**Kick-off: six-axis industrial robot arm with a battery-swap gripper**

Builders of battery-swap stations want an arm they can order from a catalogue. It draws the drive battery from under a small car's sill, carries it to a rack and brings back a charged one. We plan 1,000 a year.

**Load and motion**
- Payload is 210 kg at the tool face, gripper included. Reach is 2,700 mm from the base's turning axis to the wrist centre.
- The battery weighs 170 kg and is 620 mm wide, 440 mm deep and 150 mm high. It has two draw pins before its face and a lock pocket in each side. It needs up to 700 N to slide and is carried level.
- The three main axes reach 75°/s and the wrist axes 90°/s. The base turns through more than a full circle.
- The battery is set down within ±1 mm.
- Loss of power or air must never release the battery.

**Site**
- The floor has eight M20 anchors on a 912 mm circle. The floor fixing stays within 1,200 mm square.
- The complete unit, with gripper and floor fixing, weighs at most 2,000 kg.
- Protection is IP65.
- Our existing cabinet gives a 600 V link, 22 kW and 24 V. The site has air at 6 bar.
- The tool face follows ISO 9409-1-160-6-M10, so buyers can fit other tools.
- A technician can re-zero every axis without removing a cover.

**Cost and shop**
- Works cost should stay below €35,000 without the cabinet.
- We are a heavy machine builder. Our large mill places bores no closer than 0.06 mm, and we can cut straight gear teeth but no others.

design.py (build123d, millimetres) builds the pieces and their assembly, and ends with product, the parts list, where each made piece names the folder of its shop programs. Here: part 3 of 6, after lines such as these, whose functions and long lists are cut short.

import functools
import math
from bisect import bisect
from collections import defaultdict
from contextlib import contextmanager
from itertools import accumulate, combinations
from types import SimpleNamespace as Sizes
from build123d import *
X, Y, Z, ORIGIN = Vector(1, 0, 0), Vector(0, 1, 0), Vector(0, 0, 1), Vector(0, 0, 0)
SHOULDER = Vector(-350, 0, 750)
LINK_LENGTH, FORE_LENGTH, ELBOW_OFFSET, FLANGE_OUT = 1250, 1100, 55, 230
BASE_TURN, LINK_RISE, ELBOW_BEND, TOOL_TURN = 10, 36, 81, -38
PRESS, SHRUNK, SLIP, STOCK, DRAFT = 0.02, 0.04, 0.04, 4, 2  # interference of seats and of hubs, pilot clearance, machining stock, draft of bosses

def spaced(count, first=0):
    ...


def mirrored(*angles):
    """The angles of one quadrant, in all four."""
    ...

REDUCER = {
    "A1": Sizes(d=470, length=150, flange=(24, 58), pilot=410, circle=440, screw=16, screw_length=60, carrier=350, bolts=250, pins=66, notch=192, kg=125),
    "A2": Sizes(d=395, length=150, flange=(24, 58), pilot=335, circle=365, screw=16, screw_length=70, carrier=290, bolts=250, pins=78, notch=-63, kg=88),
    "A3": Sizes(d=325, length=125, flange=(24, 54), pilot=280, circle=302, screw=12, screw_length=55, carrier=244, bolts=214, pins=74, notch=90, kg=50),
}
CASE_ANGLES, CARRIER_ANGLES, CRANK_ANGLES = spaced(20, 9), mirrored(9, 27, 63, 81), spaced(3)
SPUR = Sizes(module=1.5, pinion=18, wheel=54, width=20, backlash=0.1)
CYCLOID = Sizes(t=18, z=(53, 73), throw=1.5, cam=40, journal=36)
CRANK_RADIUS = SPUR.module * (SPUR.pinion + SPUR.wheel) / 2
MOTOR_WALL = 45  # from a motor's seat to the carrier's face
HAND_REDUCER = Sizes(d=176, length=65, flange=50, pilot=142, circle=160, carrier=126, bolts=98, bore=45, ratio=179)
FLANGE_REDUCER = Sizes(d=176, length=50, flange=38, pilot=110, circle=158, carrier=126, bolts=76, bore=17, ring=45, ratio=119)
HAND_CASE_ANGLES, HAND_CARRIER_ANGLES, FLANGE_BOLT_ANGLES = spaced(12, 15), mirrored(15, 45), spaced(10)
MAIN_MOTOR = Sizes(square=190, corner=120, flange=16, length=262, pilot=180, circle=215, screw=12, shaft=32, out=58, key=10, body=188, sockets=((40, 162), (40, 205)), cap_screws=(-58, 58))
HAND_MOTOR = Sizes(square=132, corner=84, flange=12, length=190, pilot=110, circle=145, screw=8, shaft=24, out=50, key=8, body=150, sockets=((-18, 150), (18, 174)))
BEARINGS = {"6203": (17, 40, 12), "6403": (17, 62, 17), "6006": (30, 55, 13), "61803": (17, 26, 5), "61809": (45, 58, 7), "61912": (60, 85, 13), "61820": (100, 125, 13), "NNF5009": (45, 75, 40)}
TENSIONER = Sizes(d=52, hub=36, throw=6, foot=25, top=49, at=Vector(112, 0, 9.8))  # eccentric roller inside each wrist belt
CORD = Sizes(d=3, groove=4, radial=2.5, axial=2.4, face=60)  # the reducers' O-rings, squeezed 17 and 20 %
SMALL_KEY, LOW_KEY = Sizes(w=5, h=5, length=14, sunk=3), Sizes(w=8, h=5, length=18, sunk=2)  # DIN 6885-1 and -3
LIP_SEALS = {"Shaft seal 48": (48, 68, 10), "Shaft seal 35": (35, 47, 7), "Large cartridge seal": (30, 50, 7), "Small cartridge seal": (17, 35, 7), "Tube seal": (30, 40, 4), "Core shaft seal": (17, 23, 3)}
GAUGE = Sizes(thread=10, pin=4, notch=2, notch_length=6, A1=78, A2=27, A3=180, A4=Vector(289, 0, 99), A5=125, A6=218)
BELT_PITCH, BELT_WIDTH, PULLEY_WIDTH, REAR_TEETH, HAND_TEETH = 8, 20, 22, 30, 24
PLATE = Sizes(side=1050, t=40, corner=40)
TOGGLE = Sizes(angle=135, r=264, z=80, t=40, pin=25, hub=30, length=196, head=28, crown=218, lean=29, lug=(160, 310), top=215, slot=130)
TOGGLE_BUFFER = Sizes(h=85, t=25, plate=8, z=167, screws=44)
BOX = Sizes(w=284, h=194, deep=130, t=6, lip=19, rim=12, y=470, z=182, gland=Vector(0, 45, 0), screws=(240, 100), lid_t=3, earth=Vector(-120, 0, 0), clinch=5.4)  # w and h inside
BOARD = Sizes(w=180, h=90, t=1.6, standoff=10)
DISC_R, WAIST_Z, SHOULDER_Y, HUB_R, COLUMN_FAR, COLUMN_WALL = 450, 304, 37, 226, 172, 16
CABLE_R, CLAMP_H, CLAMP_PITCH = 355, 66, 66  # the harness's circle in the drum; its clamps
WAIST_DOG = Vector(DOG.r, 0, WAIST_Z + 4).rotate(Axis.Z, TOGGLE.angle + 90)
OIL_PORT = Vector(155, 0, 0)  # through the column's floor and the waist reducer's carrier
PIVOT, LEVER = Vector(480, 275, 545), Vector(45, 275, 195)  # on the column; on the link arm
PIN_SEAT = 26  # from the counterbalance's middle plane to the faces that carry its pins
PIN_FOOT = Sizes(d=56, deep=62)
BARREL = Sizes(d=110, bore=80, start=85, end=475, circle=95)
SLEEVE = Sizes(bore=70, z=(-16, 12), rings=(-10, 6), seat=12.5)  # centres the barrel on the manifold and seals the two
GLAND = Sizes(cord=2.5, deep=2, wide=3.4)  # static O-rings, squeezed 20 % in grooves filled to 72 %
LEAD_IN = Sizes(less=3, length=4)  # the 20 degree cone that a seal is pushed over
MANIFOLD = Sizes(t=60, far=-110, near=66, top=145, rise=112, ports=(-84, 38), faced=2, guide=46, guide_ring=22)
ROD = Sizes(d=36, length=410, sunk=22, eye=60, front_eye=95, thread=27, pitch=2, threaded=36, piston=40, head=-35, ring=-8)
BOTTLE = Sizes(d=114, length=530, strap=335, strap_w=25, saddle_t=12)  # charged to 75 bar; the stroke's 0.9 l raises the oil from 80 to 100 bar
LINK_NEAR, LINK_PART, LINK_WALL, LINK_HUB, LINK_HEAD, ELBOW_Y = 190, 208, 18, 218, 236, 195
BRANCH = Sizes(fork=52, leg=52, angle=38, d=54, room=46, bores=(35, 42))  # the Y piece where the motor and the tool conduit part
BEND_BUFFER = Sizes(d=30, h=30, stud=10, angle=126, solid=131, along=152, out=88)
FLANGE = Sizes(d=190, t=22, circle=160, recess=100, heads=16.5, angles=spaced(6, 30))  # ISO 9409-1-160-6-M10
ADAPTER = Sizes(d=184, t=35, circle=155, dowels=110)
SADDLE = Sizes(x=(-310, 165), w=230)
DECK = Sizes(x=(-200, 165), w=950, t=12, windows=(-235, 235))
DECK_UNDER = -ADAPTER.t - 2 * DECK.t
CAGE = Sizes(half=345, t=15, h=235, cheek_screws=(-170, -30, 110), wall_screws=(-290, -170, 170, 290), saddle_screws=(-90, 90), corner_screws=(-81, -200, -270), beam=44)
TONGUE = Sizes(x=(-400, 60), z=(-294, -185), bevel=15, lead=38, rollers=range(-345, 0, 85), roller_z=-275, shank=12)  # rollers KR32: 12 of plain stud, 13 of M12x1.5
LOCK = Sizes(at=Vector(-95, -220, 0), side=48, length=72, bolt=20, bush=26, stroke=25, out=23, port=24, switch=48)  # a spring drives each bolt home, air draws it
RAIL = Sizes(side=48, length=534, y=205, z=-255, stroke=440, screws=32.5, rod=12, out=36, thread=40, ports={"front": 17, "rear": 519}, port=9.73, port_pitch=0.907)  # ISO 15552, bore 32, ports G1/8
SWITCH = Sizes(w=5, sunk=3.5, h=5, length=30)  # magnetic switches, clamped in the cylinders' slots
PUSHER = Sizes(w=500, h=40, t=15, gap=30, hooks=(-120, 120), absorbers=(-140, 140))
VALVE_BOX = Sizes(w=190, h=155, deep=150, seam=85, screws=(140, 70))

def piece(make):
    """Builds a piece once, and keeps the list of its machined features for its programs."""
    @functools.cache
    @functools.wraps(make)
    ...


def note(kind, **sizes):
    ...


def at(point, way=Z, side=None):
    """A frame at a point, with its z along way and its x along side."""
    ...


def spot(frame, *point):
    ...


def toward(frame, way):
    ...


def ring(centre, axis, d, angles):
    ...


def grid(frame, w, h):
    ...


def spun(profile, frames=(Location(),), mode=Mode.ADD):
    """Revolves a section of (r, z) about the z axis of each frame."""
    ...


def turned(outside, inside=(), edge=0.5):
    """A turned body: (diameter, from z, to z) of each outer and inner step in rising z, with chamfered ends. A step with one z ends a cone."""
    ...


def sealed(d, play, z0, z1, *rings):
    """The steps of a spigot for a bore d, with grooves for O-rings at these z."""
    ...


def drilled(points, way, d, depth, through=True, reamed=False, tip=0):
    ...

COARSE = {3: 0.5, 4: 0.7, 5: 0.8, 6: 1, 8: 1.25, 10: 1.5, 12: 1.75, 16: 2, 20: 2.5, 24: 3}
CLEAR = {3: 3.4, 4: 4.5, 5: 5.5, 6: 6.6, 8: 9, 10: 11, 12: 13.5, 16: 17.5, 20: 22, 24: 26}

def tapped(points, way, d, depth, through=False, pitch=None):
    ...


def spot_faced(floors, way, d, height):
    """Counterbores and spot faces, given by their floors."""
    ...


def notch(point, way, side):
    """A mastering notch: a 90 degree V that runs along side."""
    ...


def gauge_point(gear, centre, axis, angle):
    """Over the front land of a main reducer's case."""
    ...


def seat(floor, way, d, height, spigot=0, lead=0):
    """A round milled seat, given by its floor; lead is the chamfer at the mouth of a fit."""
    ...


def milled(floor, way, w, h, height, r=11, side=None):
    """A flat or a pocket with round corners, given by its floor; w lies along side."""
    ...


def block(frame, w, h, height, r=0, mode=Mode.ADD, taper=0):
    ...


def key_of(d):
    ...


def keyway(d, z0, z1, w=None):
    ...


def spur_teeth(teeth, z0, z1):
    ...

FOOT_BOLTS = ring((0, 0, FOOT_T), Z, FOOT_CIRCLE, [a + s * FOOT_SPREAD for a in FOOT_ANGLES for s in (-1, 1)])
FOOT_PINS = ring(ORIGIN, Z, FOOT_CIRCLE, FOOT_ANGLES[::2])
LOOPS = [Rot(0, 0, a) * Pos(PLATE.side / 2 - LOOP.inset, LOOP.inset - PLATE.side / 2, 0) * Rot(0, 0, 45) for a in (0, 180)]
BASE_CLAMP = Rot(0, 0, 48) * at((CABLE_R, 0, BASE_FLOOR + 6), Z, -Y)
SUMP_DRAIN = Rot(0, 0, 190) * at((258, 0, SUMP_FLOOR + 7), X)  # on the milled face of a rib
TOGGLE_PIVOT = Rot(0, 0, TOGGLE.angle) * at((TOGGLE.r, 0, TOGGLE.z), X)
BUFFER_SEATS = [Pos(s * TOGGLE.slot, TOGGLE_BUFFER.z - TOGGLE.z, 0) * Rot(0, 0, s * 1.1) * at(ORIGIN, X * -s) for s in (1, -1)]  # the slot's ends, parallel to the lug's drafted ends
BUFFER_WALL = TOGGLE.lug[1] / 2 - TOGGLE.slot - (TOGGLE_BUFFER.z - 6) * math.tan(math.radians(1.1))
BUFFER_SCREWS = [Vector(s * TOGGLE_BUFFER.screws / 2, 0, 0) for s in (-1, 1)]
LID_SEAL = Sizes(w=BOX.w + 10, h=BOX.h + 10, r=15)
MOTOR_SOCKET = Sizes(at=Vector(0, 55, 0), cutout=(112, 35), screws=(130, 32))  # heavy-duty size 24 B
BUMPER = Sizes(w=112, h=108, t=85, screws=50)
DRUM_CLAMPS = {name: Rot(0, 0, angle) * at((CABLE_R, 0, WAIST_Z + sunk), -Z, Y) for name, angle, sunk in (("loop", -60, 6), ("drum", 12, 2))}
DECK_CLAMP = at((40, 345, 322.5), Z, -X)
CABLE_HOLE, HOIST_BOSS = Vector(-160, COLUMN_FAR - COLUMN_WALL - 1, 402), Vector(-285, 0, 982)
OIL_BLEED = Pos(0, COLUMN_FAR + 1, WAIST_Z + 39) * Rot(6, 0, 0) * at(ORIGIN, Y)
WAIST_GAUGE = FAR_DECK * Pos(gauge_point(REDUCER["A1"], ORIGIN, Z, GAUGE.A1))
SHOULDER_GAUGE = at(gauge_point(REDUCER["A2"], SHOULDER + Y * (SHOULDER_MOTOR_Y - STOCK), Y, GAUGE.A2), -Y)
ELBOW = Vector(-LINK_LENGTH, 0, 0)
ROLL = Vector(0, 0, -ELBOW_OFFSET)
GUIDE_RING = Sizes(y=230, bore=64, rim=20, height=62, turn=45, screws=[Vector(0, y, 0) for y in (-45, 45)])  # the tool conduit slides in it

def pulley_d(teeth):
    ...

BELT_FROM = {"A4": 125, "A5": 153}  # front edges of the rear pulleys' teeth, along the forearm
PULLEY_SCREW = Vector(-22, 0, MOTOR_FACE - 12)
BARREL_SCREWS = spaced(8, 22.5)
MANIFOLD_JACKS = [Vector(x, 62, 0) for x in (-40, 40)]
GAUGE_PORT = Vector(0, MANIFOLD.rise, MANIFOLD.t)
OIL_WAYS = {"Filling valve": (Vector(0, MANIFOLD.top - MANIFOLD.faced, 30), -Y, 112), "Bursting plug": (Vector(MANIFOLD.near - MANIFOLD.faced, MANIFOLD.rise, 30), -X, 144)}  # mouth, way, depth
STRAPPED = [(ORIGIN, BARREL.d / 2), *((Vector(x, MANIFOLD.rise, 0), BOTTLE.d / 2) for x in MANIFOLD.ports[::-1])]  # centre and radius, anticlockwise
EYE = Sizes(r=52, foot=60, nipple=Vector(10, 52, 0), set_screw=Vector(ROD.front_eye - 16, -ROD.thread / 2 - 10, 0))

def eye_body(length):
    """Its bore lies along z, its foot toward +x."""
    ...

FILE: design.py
@piece
def make_rod_eye():
    """Screwed tight on the rod's shoulder and locked by a set screw; the 40 kN give 89 MPa in the thread's relief"""
    with BuildPart() as eye:
        eye_body(ROD.front_eye + 2)
        milled(X * ROD.front_eye, -X, EYE.foot + 24, 64, 2)
        tapped([X * ROD.front_eye], -X, ROD.thread, ROD.threaded + 4, pitch=ROD.pitch)
        tapped([(EYE.set_screw.X, -EYE.foot / 2, 0)], Y, 6, 18, through=True)
    return eye.part


@piece
def make_pilot_sleeve():
    with BuildPart() as sleeve:
        turned(sealed(BARREL.bore, SLIP, *SLEEVE.z, *SLEEVE.rings), [(SLEEVE.bore, *SLEEVE.z)])
    return sleeve.part


@piece
def make_bottle_saddle():
    """Lies between the barrel and the bottles, under their strap"""
    with BuildPart() as saddle:
        with BuildSketch():
            Polygon(*(centre for centre, _ in STRAPPED), align=None)
            for centre, r in STRAPPED:
                with Locations(centre):
                    Circle(r, mode=Mode.SUBTRACT)
        extrude(amount=BOTTLE.saddle_t)
    return saddle.part


@piece
def make_balancer_manifold():
    with BuildPart() as manifold:
        with BuildSketch() as outline:
            Polygon((-58, -58), (58, -58), (58, 40), (MANIFOLD.near, 78), (MANIFOLD.near, MANIFOLD.top), (MANIFOLD.far, MANIFOLD.top), (MANIFOLD.far, 78), (-58, 40), align=None)
            fillet(outline.vertices(), 20)
        extrude(amount=MANIFOLD.t)
        seat(Z * SLEEVE.seat, Z, BARREL.bore, SLEEVE.seat, lead=1)
        seat(Z * MANIFOLD.t, Z, MANIFOLD.guide, MANIFOLD.t - SLEEVE.seat, lead=1)  # rod guide with its seals
        drilled(ring((0, 0, MANIFOLD.t), Z, BARREL.circle, BARREL_SCREWS), -Z, CLEAR[8], MANIFOLD.t)
        tapped([(x, MANIFOLD.rise, 0) for x in MANIFOLD.ports], Z, 24, 26, pitch=1.5)
        drilled(MANIFOLD_JACKS, Z, 9, MANIFOLD.t)  # it is screwed to the mill's table by these
        tapped([GAUGE_PORT], -Z, 12, 23, pitch=1.5)
        drilled([(0, 31, 0)], Z, 8, 42, through=False)  # oil ways from the barrel to both bottles and the gauge
        for mouth, way, length in OIL_WAYS.values():
            spot_faced([mouth], way, 25, MANIFOLD.faced)  # port DIN 3852-1
            drilled([mouth], way, 12, length, through=False, tip=3.6)
            tapped([mouth], way, 16, 12, pitch=1.5)
    return manifold.part


@piece
def make_piston_rod():
    with BuildPart() as rod:
        relief = ROD.length + 2 * ROD.pitch
        turned([(ROD.d - LEAD_IN.less, -ROD.sunk), (ROD.d, LEAD_IN.length - ROD.sunk, ROD.length), (ROD.thread - 3, ROD.length, relief), (ROD.thread, relief, ROD.length + ROD.threaded)], edge=1.5)
        note("stud", d=ROD.thread, pitch=ROD.pitch, z=(relief, ROD.length + ROD.threaded))
        tapped([Z * -ROD.sunk], Z, 16, 34)
    return rod.part


@piece
def make_piston():
    with BuildPart() as piston:
        turned([(BARREL.bore - 0.1, -ROD.piston, -24), (70, -24, -16), (BARREL.bore - 0.1, -16, 0)], [(26, -ROD.piston, ROD.head), (CLEAR[16], ROD.head, -ROD.sunk), (ROD.d + 0.06, -ROD.sunk, 0)], edge=1)
        groove = Sizes(d=ROD.d + 2 * GLAND.deep, z0=ROD.ring - GLAND.wide / 2, z1=ROD.ring + GLAND.wide / 2)  # the O-ring that seals it to the rod
        note("gland", bore=ROD.d, **vars(groove))
        tube(groove.d, 0, groove.z0, groove.z1, Mode.SUBTRACT)
    return piston.part


@piece
def make_balancer_pin():
    """z counts from the counterbalance's middle plane"""
    d, _, w = BEARINGS["NNF5009"]
    with BuildPart() as pin:
        foot = -PIN_SEAT - PIN_FOOT.deep
        turned([(PIN_FOOT.d + SHRUNK, foot, -w / 2), (d + PRESS, -w / 2, w / 2)], [(CLEAR[12], foot, w / 2)], edge=1)
    return pin.part


@piece
def make_pin_retainer():
    with BuildPart() as retainer:
        spun([(CLEAR[12] / 2, 0), (27, 0), (27, 5), (CLEAR[12] / 2, 5)])
    return retainer.part


# ================================================================ gripper
ADAPTER_BOLTS, ADAPTER_DOWELS = ring(ORIGIN, Z, ADAPTER.circle, mirrored(15, 60)), ring(ORIGIN, Z, ADAPTER.dowels, spaced(2))
WALL_X, BEAM_X, CHEEK_Y = DECK.x[1] - 3 - CAGE.t / 2, DECK.x[0] + 3 + CAGE.t / 2, CAGE.half - CAGE.t / 2
DECK_SCREWS = [Vector(x, y, 0) for x in (WALL_X, BEAM_X) for y in CAGE.wall_screws] + [Vector(x, s * CHEEK_Y, 0) for x in CAGE.cheek_screws for s in (-1, 1)]
SADDLE_SCREWS = [Vector(x, y, 0) for x in (WALL_X, BEAM_X) for y in CAGE.saddle_screws]
CORNER_SCREWS = [Vector(WALL_X, z, 0) for z in CAGE.corner_screws] + [Vector(BEAM_X, CAGE.corner_screws[0], 0)]
GUIDE_POSTS = [Vector(DECK.x[0] + 50, s * (DECK.w / 2 - 30), 0) for s in (-1, 1)]
WALL_SEAT = at((DECK.x[1] - 3 - CAGE.t, 0, 0), X)
VALVE_CENTRE = Vector(45, -212, 0)
VALVE_LID_SCREWS = grid(Pos(0, 0, VALVE_BOX.seam + 8), VALVE_BOX.w - 20, VALVE_BOX.h - 20)
WALL_CLAMP = at((-312, -200, CAGE.t), Z, -X)
SENSORS = [Vector(s * 128, -125, CAGE.t) for s in (-1, 1)]
GUIDE_SCREWS = [Vector(x, z, 0) for x in (-175, 35) for z in (-240, -205)]
VALVE_SCREWS = grid(Pos(VALVE_CENTRE + Y * 15), *VALVE_BOX.screws)
ROLLERS = [Vector(x, TONGUE.roller_z, 0) for x in TONGUE.rollers]


@piece
def make_gripper_adapter():
    with BuildPart() as adapter:
        turned([(ADAPTER.d, -ADAPTER.t, 0), (FLANGE.recess - SLIP, 0, 5)], [(60, -ADAPTER.t, 5)], edge=1)
        heads = ring((0, 0, 11 - ADAPTER.t), Z, FLANGE.circle, FLANGE.angles)
        spot_faced(heads, Z, 17.5, 11)
        drilled(heads, Z, CLEAR[10], ADAPTER.t - 11)
        drilled([(FLANGE.circle / 2, 0, -ADAPTER.t)], Z, 10, ADAPTER.t, reamed=True)
        tapped([p - Z * ADAPTER.t for p in ADAPTER_BOLTS], Z, 12, 27)
        drilled([p - Z * ADAPTER.t for p in ADAPTER_DOWELS], Z, 10, 17, through=False, reamed=True)
    return adapter.part

@piece
def make_gripper_saddle():
    with BuildPart() as saddle:
        block(Pos(sum(SADDLE.x) / 2, 0, 0), SADDLE.x[1] - SADDLE.x[0], SADDLE.w, DECK.t, 6)
        drilled(ADAPTER_BOLTS, Z, CLEAR[12], DECK.t)
        drilled(SADDLE_SCREWS, Z, CLEAR[8], DECK.t)
        drilled(ADAPTER_DOWELS, Z, 10, DECK.t, reamed=True)
    return saddle.part


@piece
def make_gripper_deck():
    with BuildPart() as deck:
        block(Pos(sum(DECK.x) / 2, 0, 0), DECK.x[1] - DECK.x[0], DECK.w, DECK.t, 6)
        for y in DECK.windows:
            block(Pos(-10, y, 0), 120, 150, DECK.t, 12, Mode.SUBTRACT)
        drilled(ADAPTER_BOLTS + GUIDE_POSTS, Z, CLEAR[12], DECK.t)
        drilled(DECK_SCREWS + SADDLE_SCREWS, Z, CLEAR[8], DECK.t)
        drilled(ADAPTER_DOWELS, Z, 10, DECK.t, reamed=True)
    return deck.part


def cross_plate(h):
    """A plate between the cheeks, screwed to them and to the deck. It lies flat: x across the gripper, y up."""
    half = CAGE.half - CAGE.t
    block(Pos(0, DECK_UNDER - h / 2, 0), 2 * half, h, CAGE.t, 4)
    tapped([(y, DECK_UNDER, CAGE.t / 2) for y in CAGE.wall_screws + CAGE.saddle_screws], -Y, 8, 21)
    for s in (-1, 1):
        tapped([(s * half, z, CAGE.t / 2) for z in CAGE.corner_screws if z > DECK_UNDER - h], X * -s, 8, 18)


@piece
def make_gripper_beam():
    with BuildPart() as beam:
        cross_plate(CAGE.beam)
    return beam.part


@piece
def make_gripper_wall():
    with BuildPart() as wall:
        cross_plate(CAGE.h)
        for x, y, w, h in ((-220, -145, 150, 100), (220, -145, 150, 100), (0, -170, 220, 150)):
            block(Pos(x, y, 0), w, h, CAGE.t, 20, Mode.SUBTRACT)
        for s in (-1, 1):
            drilled([(s * RAIL.y, RAIL.z, 0)], Z, 31, CAGE.t)
            drilled(grid(Pos(s * RAIL.y, RAIL.z, CAGE.t), RAIL.screws, RAIL.screws), -Z, CLEAR[6], CAGE.t)
        tapped([spot(WALL_CLAMP, 0, s * CLAMP_PITCH / 2, 0) for s in (-1, 1)], -Z, 6, CAGE.t, through=True)
        tapped(SENSORS, -Z, 18, CAGE.t, through=True, pitch=1)
        tapped([(x, RAIL.z, CAGE.t) for x in PUSHER.absorbers], -Z, 16, CAGE.t, through=True, pitch=1.5)
    return wall.part


@piece
def make_gripper_cheek():
    """Lies flat: x along the rails, y up."""
    with BuildPart() as cheek:
        block(Pos(sum(DECK.x) / 2, DECK_UNDER - CAGE.h / 2, 0), DECK.x[1] - DECK.x[0] - 6, CAGE.h, CAGE.t, 4)
        block(Pos(-30, -112, 0), 230, 44, CAGE.t, 20, Mode.SUBTRACT)
        block(Pos(LOCK.at), LOCK.side + 4, LOCK.side + 4, CAGE.t, 8, Mode.SUBTRACT)
        for point in ROLLERS[2:]:  # room for the rollers' nuts
            block(Pos(point - Y * 16), 28, 60, CAGE.t, 13, Mode.SUBTRACT)
        tapped([p + Z * CAGE.t for p in GUIDE_SCREWS], -Z, 8, CAGE.t, through=True)
        drilled([p + Z * CAGE.t for p in VALVE_SCREWS + CORNER_SCREWS], -Z, CLEAR[8], CAGE.t)
        tapped([(x, DECK_UNDER, CAGE.t / 2) for x in CAGE.cheek_screws], -Y, 8, 21)
    return cheek.part


@piece
def make_guide_tongue(side):
    """Leads the battery in by its bevelled nose, and carries its rollers. The inner face looks along side * z."""
    way, face = Z * -side, Z * (CAGE.t if side > 0 else 0)
    (x0, x1), (z0, z1) = TONGUE.x, TONGUE.z
    bevel = Pos(face + Vector(x0 + TONGUE.lead, (z0 + z1) / 2, 0)) * Rot(0, -side * TONGUE.bevel, 0)
    with BuildPart() as tongue:
        block(Pos((x0 + x1) / 2, (z0 + z1) / 2, 0), x1 - x0, z1 - z0, CAGE.t, 8)
        milled(spot(bevel, -20, 0, 0), toward(bevel, way), 64, z1 - z0 + 30, 11)
        drilled([p + face for p in ROLLERS], way, 12, CAGE.t, reamed=True)
        spot_faced([p + face + way * 9 for p in GUIDE_SCREWS], way, 15, 9)
        drilled([p + face + way * 9 for p in GUIDE_SCREWS], way, CLEAR[8], CAGE.t - 9)
        drilled([LOCK.at + face], way, LOCK.bush + 0.5, CAGE.t)
        drilled([VALVE_SCREWS[0] + face], way, 18, CAGE.t)  # room for a screw head
        tapped(grid(Pos(LOCK.at + face), RAIL.screws, RAIL.screws), way, 6, CAGE.t, through=True)
    return tongue.part


@piece
def make_guide_post():
    with BuildPart() as post:
        turned([(44, -245, -150), (32, -150, 0)], edge=2)
        tapped([ORIGIN], -Z, 12, 28)
    return post.part


@piece
def make_pusher_bar():
    with BuildPart() as bar:
        block(Location(), PUSHER.w, PUSHER.h, PUSHER.t, 4)
        drilled([(s * RAIL.y, 0, PUSHER.t) for s in (-1, 1)], -Z, CLEAR[10], PUSHER.t)
        tapped([(x + s * 12, PUSHER.h / 2, PUSHER.t / 2) for x in PUSHER.hooks for s in (-1, 1)], -Y, 6, 15)
    return bar.part


@piece
def make_battery_hook():
    """The robot shifts it sideways behind a pin of the battery"""
    with BuildPart() as hook:
        with BuildSketch() as outline:
            Polygon((12, -22), (12, 22), (-40, 22), (-40, 0), (-62, 0), (-62, 22), (-74, 22), (-95, -6), (-95, -22), align=None)
            fillet(outline.vertices(), 4)
        extrude(amount=8)
        drilled([(0, s * 12, 0) for s in (-1, 1)], Z, CLEAR[6], 8)
    return hook.part


# ================================================================ bought units
def tube(d, bore, z0, z1, mode=Mode.ADD):
    spun([(bore / 2, z0), (d / 2, z0), (d / 2, z1), (bore / 2, z1)], mode=mode)


def hexagon(across, z0, z1, mode=Mode.ADD):
    with BuildSketch(Plane.XY.offset(z0)) as outline:
        RegularPolygon(across / 2, 6, major_radius=False)
    extrude(outline.sketch, z1 - z0, mode=mode)


def octagon(square, diagonal, z0, z1):
    with BuildSketch(Plane.XY.offset(z0)) as outline:
        Rectangle(square, square)
        Rectangle(2 * diagonal, 2 * diagonal, rotation=45, mode=Mode.INTERSECT)
        fillet(outline.vertices(), 6)
    extrude(outline.sketch, z1 - z0)


@piece
def make_ring(d, bore, height):
    with BuildPart() as part:
        tube(d, bore, 0, height)
    return part.part


@piece
def make_seal(d, bore, height, outward=False):
    """Drawn free: its lip stands into the face that it runs on."""
    squeeze = 0.07 * (d - bore)
    back, face, lip = (bore / 2, d / 2, d / 2 + squeeze) if outward else (d / 2, bore / 2, bore / 2 - squeeze)
    with BuildPart() as seal:
        spun([(back, 0), (face, 0), (lip, 0.25 * height), (lip, 0.75 * height), (face, height), (back, height)])
    return seal.part


def make_lip_seal(name):
    bore, d, w = LIP_SEALS[name]
    return make_ring(d + PRESS, bore, w)


@piece
def make_o_ring(bore, cord):
    with BuildPart() as seal:
        Torus((bore + cord) / 2, cord / 2)
    return seal.part


@piece
def make_bearing(name, inner):
    bore, d, w = BEARINGS[name]
    track = bore + 0.32 * (d - bore)
    with BuildPart() as bearing:
        if inner:
            spun([(bore / 2, 0), (track / 2, 0), (track / 2, 0.3 * w), (track / 2 - 1, 0.4 * w), (track / 2 - 1, 0.6 * w), (track / 2, 0.7 * w), (track / 2, w), (bore / 2, w)])
        else:
            r, land = track / 2 + 0.03, d / 2 - 0.16 * (d - bore)
            spun([(r, 0.3), (land, 0.3), (land, 0), (d / 2, 0), (d / 2, w), (land, w), (land, w - 0.3), (r, w - 0.3), (r, 0.7 * w), (r - 1, 0.6 * w), (r - 1, 0.4 * w), (r, 0.3 * w)])
    return bearing.part


HEADS = {3: (5.5, 2.5), 4: (7, 3), 5: (8.5, 4), 6: (10, 5), 8: (13, 6), 10: (16, 8), 12: (18, 10), 16: (24, 14)}


@piece
def make_screw(standard, d, length):
    with BuildPart() as screw:
        if standard == "ISO4017":
            tube(d, 0, -length, 0)
            hexagon(1.5 * d, 0, 0.625 * d)
        elif standard == "ISO4026":
            tube(d, 0, -length, 0)
            hexagon(d / 2, -d / 2, 0, Mode.SUBTRACT)
        elif standard == "ISO7380":
            spun([(0, -length), (d / 2, -length), (d / 2, 0), (0.875 * d, 0), (0.875 * d, 0.12 * d), (0.68 * d, 0.4 * d), (0.42 * d, 0.55 * d), (0, 0.55 * d)])
            hexagon(d * 2 / 3, 0.2 * d, d, Mode.SUBTRACT)
        else:
            spun([(0, -length), (d / 2, -length), (d / 2, 0), (HEADS[d][0] / 2, 0), (HEADS[d][0] / 2, d), (0, d)])
            hexagon(HEADS[d][1], 0.45 * d, d, Mode.SUBTRACT)
    return screw.part


@piece
def make_hexagon(across, bore, height):
    with BuildPart() as part:
        hexagon(across, 0, height)
        tube(bore, 0, 0, height, Mode.SUBTRACT)
    return part.part


@piece
def make_key(small):
    key = SMALL_KEY if small else LOW_KEY
    with BuildPart() as part:
        with BuildSketch():
            SlotOverall(key.length, key.w)
        extrude(amount=key.h)
    return part.part


def motor_inside(main):
    """Diameters and lengths of a servo motor's stator, brake and resolver, behind its flange at z = 0"""
    m = MAIN_MOTOR if main else HAND_MOTOR
    room = round(0.8 * m.square)
    return m, room, round(0.62 * room), (-round(0.66 * m.length), -28), (-round(0.83 * m.length), -round(0.7 * m.length)), (10 - m.length, -round(0.86 * m.length))


@piece
def make_motor_housing(main):
    m, room, _, _, brake, resolver = motor_inside(main)
    corner = m.circle / math.sqrt(8) - m.screw
    with BuildPart() as housing:
        octagon(m.square, m.corner, -m.flange, 0)
        for side, z0, z1 in ((m.square - 12, -m.flange - 4, -m.flange), (m.body - 6, -0.54 * m.length, -m.flange - 4), (m.body, brake[0] - 12, -0.54 * m.length), (m.body - 10, -m.length, brake[0] - 12)):
            with BuildSketch(Plane.XY.offset(z0)) as outline:
                Rectangle(side, 2 * corner)
                Rectangle(2 * corner, side)
                fillet(outline.vertices(), 7)
            extrude(amount=z1 - z0)
        spun([(0, -m.length), (0.4 * m.square, -m.length), (0.38 * m.square, -m.length - 4), (0.14 * m.square, -m.length - 4), (0.13 * m.square, -m.length - 9), (0, -m.length - 9)])
        if not main:  # the resolver's socket stands on a pad of the end cap
            block(at((m.body / 2, m.sockets[1][0], -m.sockets[1][1]), -X), 30, 30, 8, 8)
        tube(m.pilot - SLIP, 0, 0, 4)
        spun([(0, 4), (m.shaft / 2 + 4.04, 4), (m.shaft / 2 + 4.04, -22), (room / 2, -22), (room / 2, brake[0]), (30, brake[0]), (30, resolver[0]), (0, resolver[0])], mode=Mode.SUBTRACT)
        drilled(ring(ORIGIN, Z, m.circle, spaced(4, 45)), -Z, CLEAR[m.screw], m.flange)
    return housing.part


@piece
def make_motor_part(main, name):
    m, room, gap, stator, brake, resolver = motor_inside(main)
    with BuildPart() as part:
        if name == "rotor":
            tube(m.shaft + PRESS, 0, 5, m.out)
            tube(m.shaft + 8, 0, resolver[0] + 1, 5)
            tube(gap - 2, 0, *stator)
            block(Pos(m.shaft / 2, 0, 9), 6, m.key, m.out - 14)
        else:
            tube(*{"stator": (room, gap, *stator), "brake": (room, m.shaft + 8.08, *brake), "resolver": (60, m.shaft + 9, *resolver)}[name])
    return part.part


@piece
def make_motor_socket():
    """An angled M23 receptacle on z = 0 that opens toward +x."""
    with BuildPart() as socket:
        block(Location(), 28, 28, 32, 8)
        spun([(0, 0), (13, 0), (13, 30), (0, 30)], [at((0, 0, 19), X)])
    return socket.part


@piece
def make_motor_cap_screw():
    with BuildPart() as head:
        spun([(0, 0), (7, 0), (7, 3), (5.5, 5), (0, 5)])
        hexagon(5, 2, 5, Mode.SUBTRACT)
    return head.part


def race(gear):
    """A main reducer's angular-contact bearings: outside, bore, width and places."""
    return gear.pilot - 26, gear.carrier, 24, (26, gear.length - 28)


@piece
def make_reducer_case(axis):
    gear = REDUCER[axis]
    (f0, f1), (outer, _, w, places) = gear.flange, race(gear)
    with BuildPart() as case:
        tube(gear.pilot - SLIP, gear.carrier + 2, 12, f1 + 20)
        tube(gear.pilot - 16, gear.carrier + 2, f1 + 20, gear.length)
        tube(gear.d, gear.carrier + 2, f0, f1)
        tube(gear.d, gear.pilot - 2 * CORD.radial, f1 + 8, f1 + 8 + CORD.groove, Mode.SUBTRACT)
        for z0, z1 in ((12, 24), *((z, z + w) for z in places)):
            tube(outer, 0, z0, z1, Mode.SUBTRACT)
        drilled(ring((0, 0, f0), Z, gear.circle, CASE_ANGLES), Z, CLEAR[gear.screw], f1 - f0)
        notch(gauge_point(gear, Z * 12, Z, gear.notch), Z, X.rotate(Axis.Z, gear.notch))
    return case.part


def posts(gear):
    return ring(ORIGIN, Z, 0.64 * gear.carrier, spaced(3, 60))


@piece
def make_reducer_disc(axis):
    """A cycloid disc, drawn to the tips of its lobes."""
    gear = REDUCER[axis]
    with BuildPart() as disc:
        tube(gear.carrier + 1.4 - 2 * CYCLOID.throw, 56, 0, CYCLOID.t)
        drilled(posts(gear), Z, 0.2 * gear.carrier + 2 * CYCLOID.throw + 2, CYCLOID.t)
        drilled(ring(ORIGIN, Z, 2 * CRANK_RADIUS, CRANK_ANGLES), Z, CYCLOID.cam + 0.06, CYCLOID.t)
    return disc.part


@piece
def make_reducer_carrier(axis):
    """Two flanges, joined by three posts that pass through the cycloid discs."""
    gear, front, rear = REDUCER[axis], CYCLOID.z[0] - 0.1, CYCLOID.z[1] + CYCLOID.t + 0.1
    with BuildPart() as carrier:
        tube(gear.carrier - SLIP, 54, 0, front)
        spun([(0, front), (0.1 * gear.carrier, front), (0.1 * gear.carrier, rear), (0, rear)], [Pos(p) for p in posts(gear)])
        tube(gear.carrier - SLIP, 54, rear, gear.length)
        tube(CORD.face + 2 * CORD.groove - 1, CORD.face - 1, 0, CORD.axial, Mode.SUBTRACT)
        tube(198, 0, gear.length - SPUR.width - 4, gear.length, Mode.SUBTRACT)
        drilled(ring((0, 0, gear.length), Z, 2 * CRANK_RADIUS, CRANK_ANGLES), -Z, CYCLOID.journal + 0.06, gear.length - 11.95)
        tapped(ring(ORIGIN, Z, gear.bolts, CARRIER_ANGLES), Z, 16, 32)
        if axis == "A1":
            drilled([OIL_PORT], Z, 10, front)
            drilled([OIL_PORT], Z, 18, GLAND.deep)
            drilled([OIL_PORT + Z * 26], X, 4, gear.carrier / 2 - OIL_PORT.X)  # vents the upper main bearing into the port
    return carrier.part


@piece
def make_reducer_crank(axis):
    end = REDUCER[axis].length - 3
    with BuildPart() as crank:
        tube(CYCLOID.journal, 0, 12, end - SPUR.width)
        spun([(0, 0), (CYCLOID.cam / 2, 0), (CYCLOID.cam / 2, CYCLOID.t), (0, CYCLOID.t)], [Pos(s * CYCLOID.throw, 0, z) for s, z in zip((1, -1), CYCLOID.z)])
        spur_teeth(SPUR.wheel, end - SPUR.width, end)
    return crank.part


@piece
def make_hand_reducer(name):
    gear = HAND_REDUCER
    with BuildPart() as part:
        if name == "case":
            tube(gear.pilot - SLIP, gear.carrier + SLIP, 7, gear.flange)
            tube(gear.d, gear.carrier + SLIP, gear.flange, gear.length)
            tube(gear.carrier + 6.1, 0, 24.95, 45.05, Mode.SUBTRACT)
            drilled(ring((0, 0, gear.flange), Z, gear.circle, HAND_CASE_ANGLES), Z, CLEAR[8], gear.length - gear.flange)
        elif name == "carrier":
            tube(gear.carrier - SLIP, 64.06, 0, gear.length)
            tube(gear.carrier + 6, 70, 25, 45)
            tube(70.1, 0, 24.95, 45.05, Mode.SUBTRACT)
            heads = ring((0, 0, gear.length - 13), Z, gear.bolts, HAND_CARRIER_ANGLES)
            spot_faced(heads, -Z, 19, 13)
            drilled(heads, -Z, CLEAR[12], gear.length)
        else:
            tube(64, gear.bore, 6, gear.length)
            tube(70, gear.bore, 25, 45)
            keyway(gear.bore, 6, gear.length)
    return part.part


@piece
def make_flange_reducer(name):
    gear = FLANGE_REDUCER
    with BuildPart() as part:
        if name == "case":
            tube(gear.d, gear.carrier + SLIP, 4, gear.flange - 4)
            tube(gear.d, 50, gear.flange - 4, gear.flange)
            tube(gear.pilot - SLIP, 50, gear.flange, gear.length)
            tube(gear.carrier + 6.1, 0, 13.95, 26.05, Mode.SUBTRACT)
            heads = ring((0, 0, 13), Z, gear.circle, HAND_CASE_ANGLES)
            spot_faced(heads, Z, 14.5, 9)
            drilled(heads, Z, CLEAR[8], gear.flange)
            tube(gear.d, gear.pilot - 2 * GLAND.deep, gear.ring - GLAND.wide / 2, gear.ring + GLAND.wide / 2, Mode.SUBTRACT)
        elif name == "carrier":
            tube(gear.carrier - SLIP, 0, 0, gear.flange - 5)
            tube(gear.carrier + 6, 70, 14, 26)
            tube(40.06, 0, 7.95, gear.flange, Mode.SUBTRACT)
            tube(46.1, 0, 13.95, 26.05, Mode.SUBTRACT)
            tapped(ring(ORIGIN, Z, gear.bolts, FLANGE_BOLT_ANGLES), Z, 10, 22)
        else:
            tube(40, gear.bore, 8, gear.length)
            tube(46, gear.bore, 14, 26)
            keyway(gear.bore, 8, gear.length)
    return part.part


@piece
def make_belt(teeth, span):
    with BuildPart() as belt:
        with BuildSketch():
            with Locations((span / 2, 0)):
                SlotCenterToCenter(span, pulley_d(teeth) + 4.5)
                SlotCenterToCenter(span, pulley_d(teeth) + 0.04, mode=Mode.SUBTRACT)
        extrude(amount=BELT_WIDTH)
    return belt.part


def stud(d, length, pitch):
    note("stud", d=d, pitch=pitch, z=(0, -length))
    tube(d, 0, -length, 0)


@piece
def make_accumulator():
    r = BOTTLE.d / 2
    with BuildPart() as bottle:
        with BuildSketch(Plane.XZ) as section:
            Polygon((0, 0), (18, 0), (18, 12), (r, 12), (r, BOTTLE.length - 16), (11, BOTTLE.length - 16), (11, BOTTLE.length), (0, BOTTLE.length), align=None)
            fillet(section.vertices().group_by(Axis.X)[-1], 20)
        revolve(axis=Axis.Z)
        stud(24, 20, 1.5)
        spun([(0, -20), (5, -20), (5, 26), (r - 7, 36), (r - 7, BOTTLE.length - 40), (0, BOTTLE.length - 30)], mode=Mode.SUBTRACT)
    return bottle.part


@piece
def make_gauge():
    with BuildPart() as gauge:
        stud(12, 12, 1.5)
        hexagon(17, 0, 18)
        spun([(0, -14), (32, -14), (32, 14), (28, 14), (28, 11), (0, 11)], [at((0, 0, 46), X)])
    return gauge.part


@piece
def make_rod_guide():
    with BuildPart() as guide:
        bore = ROD.d + 0.12  # the press fit closes it by 0.04 at most, and the rod's chrome takes 0.03
        tube(MANIFOLD.guide + 0.05, bore, SLEEVE.seat, MANIFOLD.t)
        tube(52, bore, -4, SLEEVE.seat)
        tube(50, MANIFOLD.guide - 2 * GLAND.deep, MANIFOLD.guide_ring - GLAND.wide / 2, MANIFOLD.guide_ring + GLAND.wide / 2, Mode.SUBTRACT)
    return guide.part


@piece
def make_plug():
    with BuildPart() as plug:
        stud(16, 9.5, 1.5)
        tube(21, 0, 0, 4)
        hexagon(8, -3, 4, Mode.SUBTRACT)
    return plug.part


@piece
def make_filling_valve():
    with BuildPart() as valve:
        stud(16, 9.5, 1.5)
        hexagon(19, 0, 9)
        tube(12, 0, 9, 13)
        tube(20, 0, 13, 30)
    return valve.part


@piece
def make_grease_nipple():
    with BuildPart() as nipple:
        stud(6, 5.5, 1)
        hexagon(7, 0, 3)
        spun([(0, 3), (2.2, 3), (2.2, 6), (3.25, 7.5), (2, 10), (0, 10)])
    return nipple.part


@piece
def make_breather():
    with BuildPart() as breather:
        stud(10, 7, 1)
        hexagon(13, 0, 5)
        turned([(10, 5, 9), (13, 9, 11)])  # the sintered element and its hood
        tube(5, 0, -7, 9, Mode.SUBTRACT)
    return breather.part


@piece
def make_bottle_strap():
    def outline(grown):
        sides = []
        for (a, ra), (b, rb) in zip(STRAPPED, STRAPPED[1:] + STRAPPED[:1]):
            out = (b - a).normalized().rotate(Axis.Z, -math.degrees(math.acos((ra - rb) / (b - a).length)))
            sides.append(Edge.make_line(a + out * (ra + grown), b + out * (rb + grown)))
        return sides + [Edge.make_tangent_arc(a @ 1, a % 1, b @ 0) for a, b in zip(sides, sides[1:] + sides[:1])]
    with BuildPart() as strap:
        extrude(Face(Wire(outline(0.8)), [Wire(outline(0))]), BOTTLE.strap_w, dir=Z)
        side = outline(0.8)[2]
        block(at(side @ 0.5 + Z * BOTTLE.strap_w / 2, (side % 0).cross(Z), side % 0), 50, BOTTLE.strap_w - 3, 14, 3)  # its screw lock
    return strap.part


@piece
def make_taper_plug():
    with BuildPart() as plug:
        stud(16, 10, 1.5)
        hexagon(8, -5, 0, Mode.SUBTRACT)
    return plug.part


@piece
def make_gauge_cartridge(length):
    """With its cap on and its sprung pin at rest."""
    with BuildPart() as cartridge:
        stud(GAUGE.thread, 8, 1)
        spun([(0, -length), (0.1, -length), (GAUGE.pin / 2, 3.3 - length), (GAUGE.pin / 2, 0), (0, 0)])
        hexagon(13, 0, 4)
        tube(14, 0, 4, 16)
    return cartridge.part


@piece
def make_oil_tank():
    with BuildPart() as tank:
        stud(16, 10, 1.5)
        hexagon(22, 0, 20)
        spun([(0, 20), (30, 20), (35, 25), (35, 175), (30, 180), (20, 180), (20, 195), (0, 195)])
        spun([(0, -10), (5, -10), (5, 24), (32, 27), (32, 173), (1, 177), (1, 195), (0, 195)], mode=Mode.SUBTRACT)
    return tank.part


@piece
def make_tensioner_hub():
    with BuildPart() as hub:
        tube(22, 0, 0, TENSIONER.foot)
        spun([(0, TENSIONER.foot), (TENSIONER.hub / 2, TENSIONER.foot), (TENSIONER.hub / 2, TENSIONER.top), (0, TENSIONER.top)], [Pos(TENSIONER.throw, 0, 0)])
        spot_faced([Z * (TENSIONER.top - 8)], -Z, 14.5, 8)
        drilled([ORIGIN], Z, CLEAR[8], TENSIONER.top)
        drilled([(16, 0, TENSIONER.top)], -Z, 5, 8, through=False)  # for the pin spanner that turns it
    return hub.part


@piece
def make_diamond_pin():
    with BuildPart() as pin:
        tube(10 - PRESS, 0, 0, 24)
        for a in mirrored(30):
            block(Rot(0, 0, a) * Pos(6.7, 0, 0), 6, 12, 13, mode=Mode.SUBTRACT)
    return pin.part


@piece
def make_shaft_clip():
    with BuildPart() as clip:
        tube(23, 12, 0, 1.3)
        block(Pos(12, 0, 0), 24, 10.3, 1.3, mode=Mode.SUBTRACT)
    return clip.part


@piece
def make_clinch_nut():
    with BuildPart() as nut:
        tube(7.9, 4, 0, 2)
        tube(BOX.clinch, 4, -0.9, 0)
    return nut.part


@piece
def make_cable_grommet():
    with BuildPart() as grommet:  # drawn free; the hole squeezes its skirt
        spun([(32, 1), (32, -COLUMN_WALL - 1), (34.5, -COLUMN_WALL - 1), (35.5, -COLUMN_WALL), (35.5, 0), (41, 0), (41, 3), (34, 3)])
    return grommet.part


@piece
def make_cable_gland():
    """Its split insert has a hole for each cable, and is drawn with one for them all"""
    with BuildPart() as gland:
        stud(63, 15, 1.5)
        hexagon(68, 0, 8)
        tube(66, 0, 8, 26)
        tube(40, 0, -15, 26, Mode.SUBTRACT)
        tube(54, 0, -15, 0, Mode.SUBTRACT)
    return gland.part


@piece
def make_lid_seal():
    with BuildPart() as seal:
        with BuildSketch(mode=Mode.PRIVATE) as groove:
            RectangleRounded(LID_SEAL.w, LID_SEAL.h, LID_SEAL.r)
        path = groove.sketch.wire()
        with BuildSketch(Plane(path ^ 0)):
            Circle(CORD.d / 2)
        sweep(path=path)
    return seal.part


@piece
def make_standoff():
    with BuildPart() as standoff:
        stud(3, 6, COARSE[3])
        hexagon(5, 0, BOARD.standoff)
        tapped([Z * BOARD.standoff], -Z, 3, 6)
    return standoff.part


@piece
def make_round_cap(bore, d, rise):
    with BuildPart() as cap:
        r = bore / 2 + 0.5  # drawn free; the bore squeezes its skirt
        spun([(0, 0), (r - 3, 0), (r - 3, -8), (r - 1, -8), (r, -7), (r, 0), (d / 2, 0), (d / 2, rise - 1.5), (d / 2 - 3, rise), (0, rise)])
    return cap.part


@piece
def make_bumper():
    with BuildPart() as bumper:
        block(Location(), BUMPER.w, BUMPER.h, BUMPER.t, 14)
        fillet(bumper.faces().sort_by(Axis.Z)[-1].edges(), 10)
        heads = [Vector(15, s * BUMPER.screws / 2, 10) for s in (-1, 1)]
        spot_faced(heads, -Z, 18, BUMPER.t)
        drilled(heads, -Z, CLEAR[10], 10)
    return bumper.part


@piece
def make_toggle_buffer(pad):
    """A polyurethane pad, and the steel plate that it is cast on."""
    with BuildPart() as part:
        block(Pos(0, 0, TOGGLE_BUFFER.plate * pad), TOGGLE_BUFFER.h, TOGGLE.t, TOGGLE_BUFFER.t if pad else TOGGLE_BUFFER.plate, 4)
        if not pad:
            tapped(BUFFER_SCREWS, Z, 8, TOGGLE_BUFFER.plate, through=True)
    return part.part


@piece
def make_bend_buffer():
    """Pad, steel foot and stud are drawn as one"""
    with BuildPart() as buffer:
        stud(8, BEND_BUFFER.stud, COARSE[8])
        tube(BEND_BUFFER.d, 0, 0, BEND_BUFFER.h)
        fillet(buffer.faces().sort_by(Axis.Z)[-1].edges(), 2)
    return buffer.part


@piece
def make_clamp(bore):
    """Its two halves are drawn as one"""
    with BuildPart() as clamp:
        block(Location(), 30, CLAMP_PITCH + 20, CLAMP_H, 8)
        drilled([(-15, 0, CLAMP_H / 2)], X, bore, 30)
        heads = [Vector(0, s * CLAMP_PITCH / 2, CLAMP_H - 14) for s in (-1, 1)]
        spot_faced(heads, -Z, 11, 14)
        drilled(heads, -Z, CLEAR[6], CLAMP_H)
    return clamp.part


BRANCH_LEGS = [Pos(BRANCH.fork, 0, CLAMP_H / 2) * Rot(0, 0, s * BRANCH.angle) * at(ORIGIN, X, -Z) for s in (-1, 1)]


@piece
def make_conduit_branch():
    """It grips the sleeved harness in its stem and a conduit in each leg; its two halves are drawn as one"""
    (stem, conduit), middle, end = BRANCH.bores, Z * CLAMP_H / 2, BRANCH.leg + 15
    with BuildPart() as branch:
        add(make_clamp(stem))
        for d, length, mode in ((BRANCH.d, end, Mode.ADD), (BRANCH.room, end - 30, Mode.SUBTRACT)):
            spun([(0, 15), (d / 2, 15), (d / 2, BRANCH.fork), (0, BRANCH.fork)], [at(middle, X, -Z)], mode)
            with Locations(middle + X * BRANCH.fork):
                Sphere(d / 2 + 1, rotation=(0, 90, 0), mode=mode)
            spun([(0, 0), (d / 2 - 0.5, 0), (d / 2 - 0.5, length), (0, length)], BRANCH_LEGS, mode)
        spun([(0, 0), (conduit / 2, 0), (conduit / 2, end - 1), (conduit / 2 + 1, end), (0, end)], BRANCH_LEGS, Mode.SUBTRACT)
    return branch.part


@piece
def make_conduit_guide():
    with BuildPart() as guide:
        block(Location(), 40, 110, 8, 10)
        block(Rot(0, 0, GUIDE_RING.turn), 14, 30, 20, 3)
        with Locations(Rot(0, 0, GUIDE_RING.turn) * at(Z * GUIDE_RING.height, X, Z)):
            Torus((GUIDE_RING.bore + GUIDE_RING.rim) / 2, GUIDE_RING.rim / 2)
        drilled(GUIDE_RING.screws, Z, CLEAR[6], 8)
    return guide.part


@piece
def make_motor_inlet():
    with BuildPart() as inlet:
        block(Location(), 142, 45, 4, 4)
        block(Pos(0, 0, -14), MOTOR_SOCKET.cutout[0] - 1, MOTOR_SOCKET.cutout[1] - 1, 14, 3)
        block(Pos(0, 0, 4), 119, 43, 24, 4)
        block(Pos(0, 0, 10), 110, 34, 18, 3, Mode.SUBTRACT)
        drilled(grid(Location(), *MOTOR_SOCKET.screws), Z, CLEAR[4], 4)
    return inlet.part


@piece
def make_round_socket(d):
    with BuildPart() as socket:
        stud(d, 14, 1.5)
        hexagon(d + 6, 0, 5)
        tube(d + 2, d - 4, 5, 22)
    return socket.part


@piece
def make_rail(name):
    """A profile-barrel air cylinder along z, from its front face."""
    cap, spigot = 30, 5
    with BuildPart() as part:
        if name == "barrel":
            block(Pos(0, 0, cap), RAIL.side, RAIL.side, RAIL.length - 2 * cap, 7)
            for a in spaced(4):
                block(Rot(0, 0, a) * Pos(RAIL.side / 2, 0, cap), 2 * SWITCH.sunk, SWITCH.w, RAIL.length, mode=Mode.SUBTRACT)
            tube(32, 0, 0, RAIL.length, Mode.SUBTRACT)
        elif name == "front":
            block(Location(), RAIL.side + 4, RAIL.side + 4, cap, 7)
            tube(30, 0, -14, 0)
            tube(32 + PRESS, 0, cap, cap + spigot)
            tube(RAIL.rod + 0.06, 0, -14, cap, Mode.SUBTRACT)
            tube(18, 0, 10, cap + spigot, Mode.SUBTRACT)
            tapped(grid(Location(), RAIL.screws, RAIL.screws), Z, 6, 16)
        elif name == "rear":
            block(Pos(0, 0, RAIL.length - cap), RAIL.side + 4, RAIL.side + 4, cap, 7)
            fillet(part.faces().sort_by(Axis.Z)[-1].edges(), 4)
            tube(32 + PRESS, 0, RAIL.length - cap - spigot, RAIL.length - cap)
            tube(18, 0, RAIL.length - cap - spigot, RAIL.length - 8, Mode.SUBTRACT)
        else:
            stud(10, RAIL.thread, 1.25)
            tube(RAIL.rod, 0, 0, RAIL.out + cap + spigot + RAIL.stroke)
            tube(31.9, 0, RAIL.out + cap + spigot + RAIL.stroke, RAIL.out + RAIL.length - cap - spigot)
        if name in RAIL.ports:
            drilled([(0, 0, RAIL.ports[name])], -Y, 6, RAIL.side)
            tapped([(0, -RAIL.side / 2 - 2, RAIL.ports[name])], Y, RAIL.port, 8, pitch=RAIL.port_pitch)
    return part.part


@piece
def make_lock(name):
    """A stopper cylinder on z = 0, with its bolt out along -z."""
    rest, piston = 30, 10
    with BuildPart() as part:
        if name == "body":
            block(Location(), LOCK.side, LOCK.side, LOCK.length, 7)
            block(Pos(-LOCK.side / 2, 0, 0), 2 * SWITCH.sunk, SWITCH.w, LOCK.length, mode=Mode.SUBTRACT)
            tube(LOCK.bush, 0, 1 - CAGE.t, 0)
            tube(LOCK.bolt + 0.06, 0, -CAGE.t, rest, Mode.SUBTRACT)
            tube(26, 0, LOCK.port - 4, rest, Mode.SUBTRACT)
            tube(32, 0, rest, rest + piston + LOCK.stroke, Mode.SUBTRACT)
            drilled([Z * LOCK.length], -Z, 3, 10)  # vents the spring's room
            drilled(grid(Location(), RAIL.screws, RAIL.screws), Z, CLEAR[6], LOCK.length)
            spot_faced(grid(Pos(0, 0, LOCK.length - 6), RAIL.screws, RAIL.screws), -Z, 11, 6)
            drilled([Z * LOCK.port], Y, 6, LOCK.side)
            tapped([(0, LOCK.side / 2, LOCK.port)], -Y, RAIL.port, 7.5, pitch=RAIL.port_pitch)
        else:
            turned([(LOCK.bolt, -CAGE.t - LOCK.out, rest), (31.9, rest, rest + piston)], edge=2)
    return part.part


@piece
def make_slot_switch():
    """On the slot's floor, along x."""
    with BuildPart() as switch:
        block(Location(), SWITCH.length, SWITCH.w, SWITCH.h, 1)
        with Locations((5 - SWITCH.length / 2, 0, SWITCH.h)):  # its clamping screw
            Cylinder(1.2, 2, mode=Mode.SUBTRACT)
    return switch.part


@piece
def make_shock_absorber():
    """Drawn with its plunger pushed in"""
    with BuildPart() as absorber:
        stud(16, 62, 1.5)
        tube(12, 0, 0, 8)
        hexagon(13, -68, -62)
    return absorber.part


@piece
def make_elbow_fitting(throttle):
    with BuildPart() as elbow:
        stud(RAIL.port, 6, RAIL.port_pitch)
        hexagon(14, 0, 5)
        tube(12, 0, 5, 21)
        spun([(0, 0), (5.5, 0), (5.5, 8), (7, 8), (7, 20), (0, 20)], [at((0, 0, 13), X)])
        drilled([(0, 0, -6)], Z, 6, 23)
        drilled([(0, 0, 13)], X, 5, 20)
        if throttle:  # its needle and lock nut
            hexagon(9, 21, 24)
            tube(5, 0, 24, 28)
    return elbow.part


@piece
def make_roller():
    """Stud and roller are drawn as one"""
    with BuildPart() as roller:
        stud(12, 13, 1.5)
        tube(12 - PRESS, 0, 0, TONGUE.shank)
        spun([(0, 0), (10, 0), (10, 1), (16, 1), (16, 14), (15, 15), (0, 15)], [Pos(0, 0, TONGUE.shank)])
        hexagon(6, TONGUE.shank + 10, TONGUE.shank + 15, Mode.SUBTRACT)
    return roller.part


@piece
def make_valve_box():
    with BuildPart() as box:
        block(Location(), VALVE_BOX.w - 4, VALVE_BOX.h - 4, VALVE_BOX.seam, 8)
        block(Pos(0, 0, 20), VALVE_BOX.w - 16, VALVE_BOX.h - 16, VALVE_BOX.seam, 30, Mode.SUBTRACT)
        for y in (-25, 25):  # the two valves
            block(Pos(30, y, 20), 120, 36, 55, 2)
        tapped([p - Z * 8 for p in VALVE_LID_SCREWS], -Z, 4, 10)
        tapped(grid(Pos(0, 15, 0), *VALVE_BOX.screws), Z, 8, 13)
    return box.part


@piece
def make_valve_box_lid():
    rim, height = Pos(0, 0, VALVE_BOX.seam), VALVE_BOX.deep - VALVE_BOX.seam
    with BuildPart() as lid:
        block(rim, VALVE_BOX.w, VALVE_BOX.h, height, 10)
        fillet(lid.faces().sort_by(Axis.Z)[-1].edges(), 3)
        block(rim, VALVE_BOX.w - 10, VALVE_BOX.h - 10, height - 7, 36, Mode.SUBTRACT)
        for y in range(-48, 49, 24):
            block(Pos(0, y, VALVE_BOX.deep - 3), VALVE_BOX.w - 50, 14, 3, 4, Mode.SUBTRACT)
        spot_faced(VALVE_LID_SCREWS, -Z, 9, height)
        drilled(VALVE_LID_SCREWS, -Z, CLEAR[4], 8)
    return lid.part


@piece
def make_proximity_sensor():
    with BuildPart() as sensor:
        stud(18, 50, 1)
        tube(12, 0, 0, 12)
    return sensor.part


@piece
def make_thin_nut(d, pitch, across, height):
    with BuildPart() as nut:
        hexagon(across, 0, height)
        tapped([ORIGIN], Z, d, height, through=True, pitch=pitch)
    return nut.part


# ================================================================ the links' frames in the pose
COLUMN = Pos(0, 0, PLATE.t)
BASE = COLUMN * Rot(0, 0, BASE_TURN)
LINK = COLUMN * Pos(SHOULDER) * Rot(0, LINK_RISE, 0)

FORE = LINK * Pos(ELBOW) * Rot(0, -ELBOW_BEND, 0)
WRIST = FORE * Pos(ROLL - X * FORE_LENGTH)
HAND = WRIST * Rot(0, ELBOW_BEND - LINK_RISE, 0)
TOOL = HAND * Pos(0, 0, -FLANGE_OUT) * Rot(0, 0, TOOL_TURN)
BALANCER_SPAN = spot(LINK, *LEVER) - spot(COLUMN, *PIVOT)
BALANCER = at(spot(COLUMN, *PIVOT), BALANCER_SPAN.normalized(), -Y)

# ================================================================ copies, in the order of assembly
PLACES, BODIES, JOINS, SOCKETS, ORDER = defaultdict(list), defaultdict(list), [], {}, [[]]


def copies(name, body, *places):
    names = [f"{name}-{len(PLACES[name]) + k + 1}" for k in range(len(places))]
    PLACES[name] += places
    BODIES[body] += names
    return names


def put(names, way, travel, *then):
    """A step of the order: the copies come from way, or along further moves."""
    ORDER[-1].append({"put": names, **({"path": [way * travel, *then]} if then else {"from": way, "travel": travel})})
    return names


def fit(name, body, place, way=Z, travel=60, into=None, how="press"):
    """Puts one copy, from way in its own frame, and joins it to another."""
    copy = put(copies(name, body, place), toward(place, way), travel)[0]
    if into:
        JOINS.append([copy, into, how])
    return copy


@contextmanager
def group(name, way, travel):
    ORDER.append([])
    yield
    steps = ORDER.pop()
    ORDER[-1].append({"group": name, "steps": steps})
    put(["@" + name], way, travel)


def screws(d, length, body, frame, heads, out=Z, kind="Cap screw", sideways=0, then=()):
    """sideways: each screw is first brought so far toward the frame's z axis; then: further moves of them all."""
    for some in [[p] for p in heads] if sideways else [heads]:
        aside = [toward(frame, (some[0].X, some[0].Y, 0)).normalized() * sideways] if sideways else then
        put(copies(f"{kind} M{d}x{length}", body, *(frame * at(p, out) for p in some)), toward(frame, out), length + 5, *aside)


def key(shaft, body, frame, d, z, *then):
    place = frame * at((d / 2 - key_of(d).sunk, 0, z), X, Z)
    JOINS.append([put(copies("Key 5x5" if d < 20 else "Key 8x5", body, place), toward(place, Z), 4, *then)[0], shaft, "press"])


def gauge_cartridge(length, body, place):
    fit(f"Gauge cartridge {length}", body, place, travel=length + 2)


def bearing(name, place, way, travel, inner, outer):
    """inner and outer: (body, the copy that the ring is pressed on or into); a later copy is joined by the caller."""
    rings = put(copies(f"Bearing {name} inner", inner[0], place) + copies(f"Bearing {name} outer", outer[0], place), toward(place, way), travel)
    JOINS.extend([ring_, mate, "press"] for ring_, (_, mate) in zip(rings, (inner, outer)) if mate)
    return rings


def motor(axis, body, rotor_body, place, opening, hub, hub_place=None, turn=0, phase=0):
    """A servo motor with its pinion, pulley or coupling; its sockets stand on the side that turn brings +x to, and open toward opening. Rotor and hub stand turned by phase."""
    main = axis in REDUCER
    size, m = ("Main", MAIN_MOTOR) if main else ("Wrist", HAND_MOTOR)
    SOCKETS[axis] = [place * Rot(0, 0, turn) * at((m.body / 2, -y * opening.Y if main else y, -z), X, opening) for y, z in m.sockets]
    with group(f"{axis} motor", toward(place, -Z), 420 if main else 110):
        parts = [copies(f"{size} motor {name}", body, place)[0] for name in ("housing", "stator", "brake", "resolver")] + copies(f"{size} motor rotor", rotor_body, place * Rot(0, 0, phase))
        heads = copies("Main motor cap screw", body, *(place * at((x, 0, -m.length - 4), -Z) for x in m.cap_screws)) if main else []
        put(parts + heads + copies(f"{size} motor socket", body, *SOCKETS[axis]), Z, 10)
        fit(hub, rotor_body, hub_place * Rot(0, 0, -phase) if hub_place else place, Z if main else -Z, 70, parts[-1])
        if axis in BELT_FROM:
            screws(6, 10, rotor_body, hub_place, [PULLEY_SCREW], -X, "Thread lock set screw")
    screws(m.screw, 35 if main else 20 if axis in BELT_FROM else 25, body, place, ring((0, 0, -m.flange), Z, m.circle, spaced(4, 45)), -Z, then=[toward(place, -Z) * m.length])


def main_reducer(axis, case_body, carrier_body, case_turn, carrier_turn=0):
    gear, place, carrier = REDUCER[axis], GEAR_AT[axis] * Rot(0, 0, case_turn), GEAR_AT[axis] * Rot(0, 0, carrier_turn)
    parts = copies(f"{axis} reducer case", case_body, place) + copies(f"{axis} reducer carrier", carrier_body, carrier) + copies(f"{axis} output seal", case_body, place * Pos(0, 0, 12))
    parts += copies(f"{axis} main bearing", case_body, *(place * Pos(0, 0, z) for z in race(gear)[3]))
    phase = Rot(0, 0, 180 + (180 + carrier_turn * SPUR.pinion) / SPUR.wheel)
    for k, point in enumerate(ring(ORIGIN, Z, 2 * CRANK_RADIUS, CRANK_ANGLES), 1):
        parts += copies(f"{axis} reducer crank", f"{axis} crank {k}", carrier * Pos(point) * phase)
    for k, (s, z) in enumerate(zip((1, -1), CYCLOID.z), 1):
        parts += copies(f"{axis} reducer disc", f"{axis} disc {k}", carrier * Pos(spot(phase, s * CYCLOID.throw, 0, z)))
    parts += copies(f"{axis} case O-ring", case_body, place * Pos(0, 0, gear.flange[1] + 8 + CORD.groove / 2))
    put(parts, toward(place, -Z), 170)
    fit("Carrier O-ring", carrier_body, carrier * Pos(0, 0, CORD.axial / 2), -Z, 10)
    screws(gear.screw, gear.screw_length, case_body, place, ring((0, 0, gear.flange[0]), Z, gear.circle, CASE_ANGLES), -Z)


def clamp(size, body, place, kind="clamp"):
    name = fit(f"Conduit {kind} {size}", body, place, travel=20)
    screws(6, 60, body, place, [(0, s * CLAMP_PITCH / 2, CLAMP_H - 14) for s in (-1, 1)])
    return {"by": name, "at": spot(place, 0, 0, CLAMP_H / 2), "along": toward(place, X)}


# base and waist
GEAR_AT = {"A1": COLUMN * at((0, 0, WAIST_Z), -Z), "A2": COLUMN * at(SHOULDER + Y * SHOULDER_Y, Y), "A3": FORE * at(Y * ELBOW_Y, -Y)}
floor_plate = fit("Floor plate", "base", BASE)
for place in LOOPS:
    fit("Lifting loop", "base", BASE * place, into=floor_plate, how="weld")
for point in FOOT_PINS:
    fit("Dowel 20x60", "base", BASE * Pos(point - Z * 30), into=floor_plate)
fit("Base", "base", BASE, travel=120)
put(copies("Washer M24", "base", *(BASE * Pos(p) for p in FOOT_BOLTS)), Z, 90)
screws(24, 80, "base", BASE, [p + Z * 4 for p in FOOT_BOLTS], kind="Bolt")
TOGGLE_AT = BASE * TOGGLE_PIVOT
for frame in BUFFER_SEATS:
    JOINS.append([*put(copies("Toggle buffer", "base", TOGGLE_AT * frame) + copies("Toggle buffer plate", "base", TOGGLE_AT * frame), toward(TOGGLE_AT * frame, X), 100), "glue"])  # bonded by the buffer's maker
    put(copies("Washer M8", "base", *(TOGGLE_AT * frame * at(p - Z * BUFFER_WALL, -Z) for p in BUFFER_SCREWS)), toward(TOGGLE_AT * frame, -Z), 10)
    screws(8, 30, "base", TOGGLE_AT * frame, [p - Z * (BUFFER_WALL + 1.6) for p in BUFFER_SCREWS], -Z)
put(copies("Stop toggle", "toggle", TOGGLE_AT * Pos(0, 0, -TOGGLE.t / 2) * Rot(0, 0, -TOGGLE.lean)), toward(TOGGLE_AT * BUFFER_SEATS[0], X), 180)
fit("Dowel 25x80", "base", TOGGLE_AT * Pos(0, 0, -36), travel=210, into="Base-1")
main_reducer("A1", "base", "column", -BASE_TURN)
fit("O-ring 13x2.5", "column", GEAR_AT["A1"] * Pos(OIL_PORT + Z * GLAND.deep / 2), -Z, 10)
HOLDS = {"base": clamp(40, "base", BASE * BASE_CLAMP)}
with group("column", Z, 200):
    column = fit("Column", "column", COLUMN)
    fit("Stop dog", "column", COLUMN * at(WAIST_DOG, -Z), travel=80, into=column)
    for name, place in DRUM_CLAMPS.items():
        HOLDS[name] = clamp(40, "column", COLUMN * place)
    HOLDS["deck"] = clamp(40, "column", COLUMN * DECK_CLAMP)
screws(16, 70, "column", GEAR_AT["A1"], ring((0, 0, -MOTOR_WALL), Z, REDUCER["A1"].bolts, CARRIER_ANGLES), -Z, then=[X * 80])
fit("Shaft seal 48", "column", GEAR_AT["A1"] * Pos(0, 0, 6 - MOTOR_WALL), -Z, 40, column)
fit("Taper plug", "column", COLUMN * OIL_BLEED, travel=20)
fit("Sealing ring", "base", BASE * SUMP_DRAIN, travel=20)
fit("Drain valve", "base", BASE * SUMP_DRAIN * Pos(0, 0, 1.5), travel=20)
gauge_cartridge(30, "column", COLUMN * WAIST_GAUGE)
gauge_cartridge(50, "column", COLUMN * SHOULDER_GAUGE)
fit("Cable grommet", "column", COLUMN * at((CABLE_HOLE.X, COLUMN_FAR, CABLE_HOLE.Z), Y), travel=25, into=column)
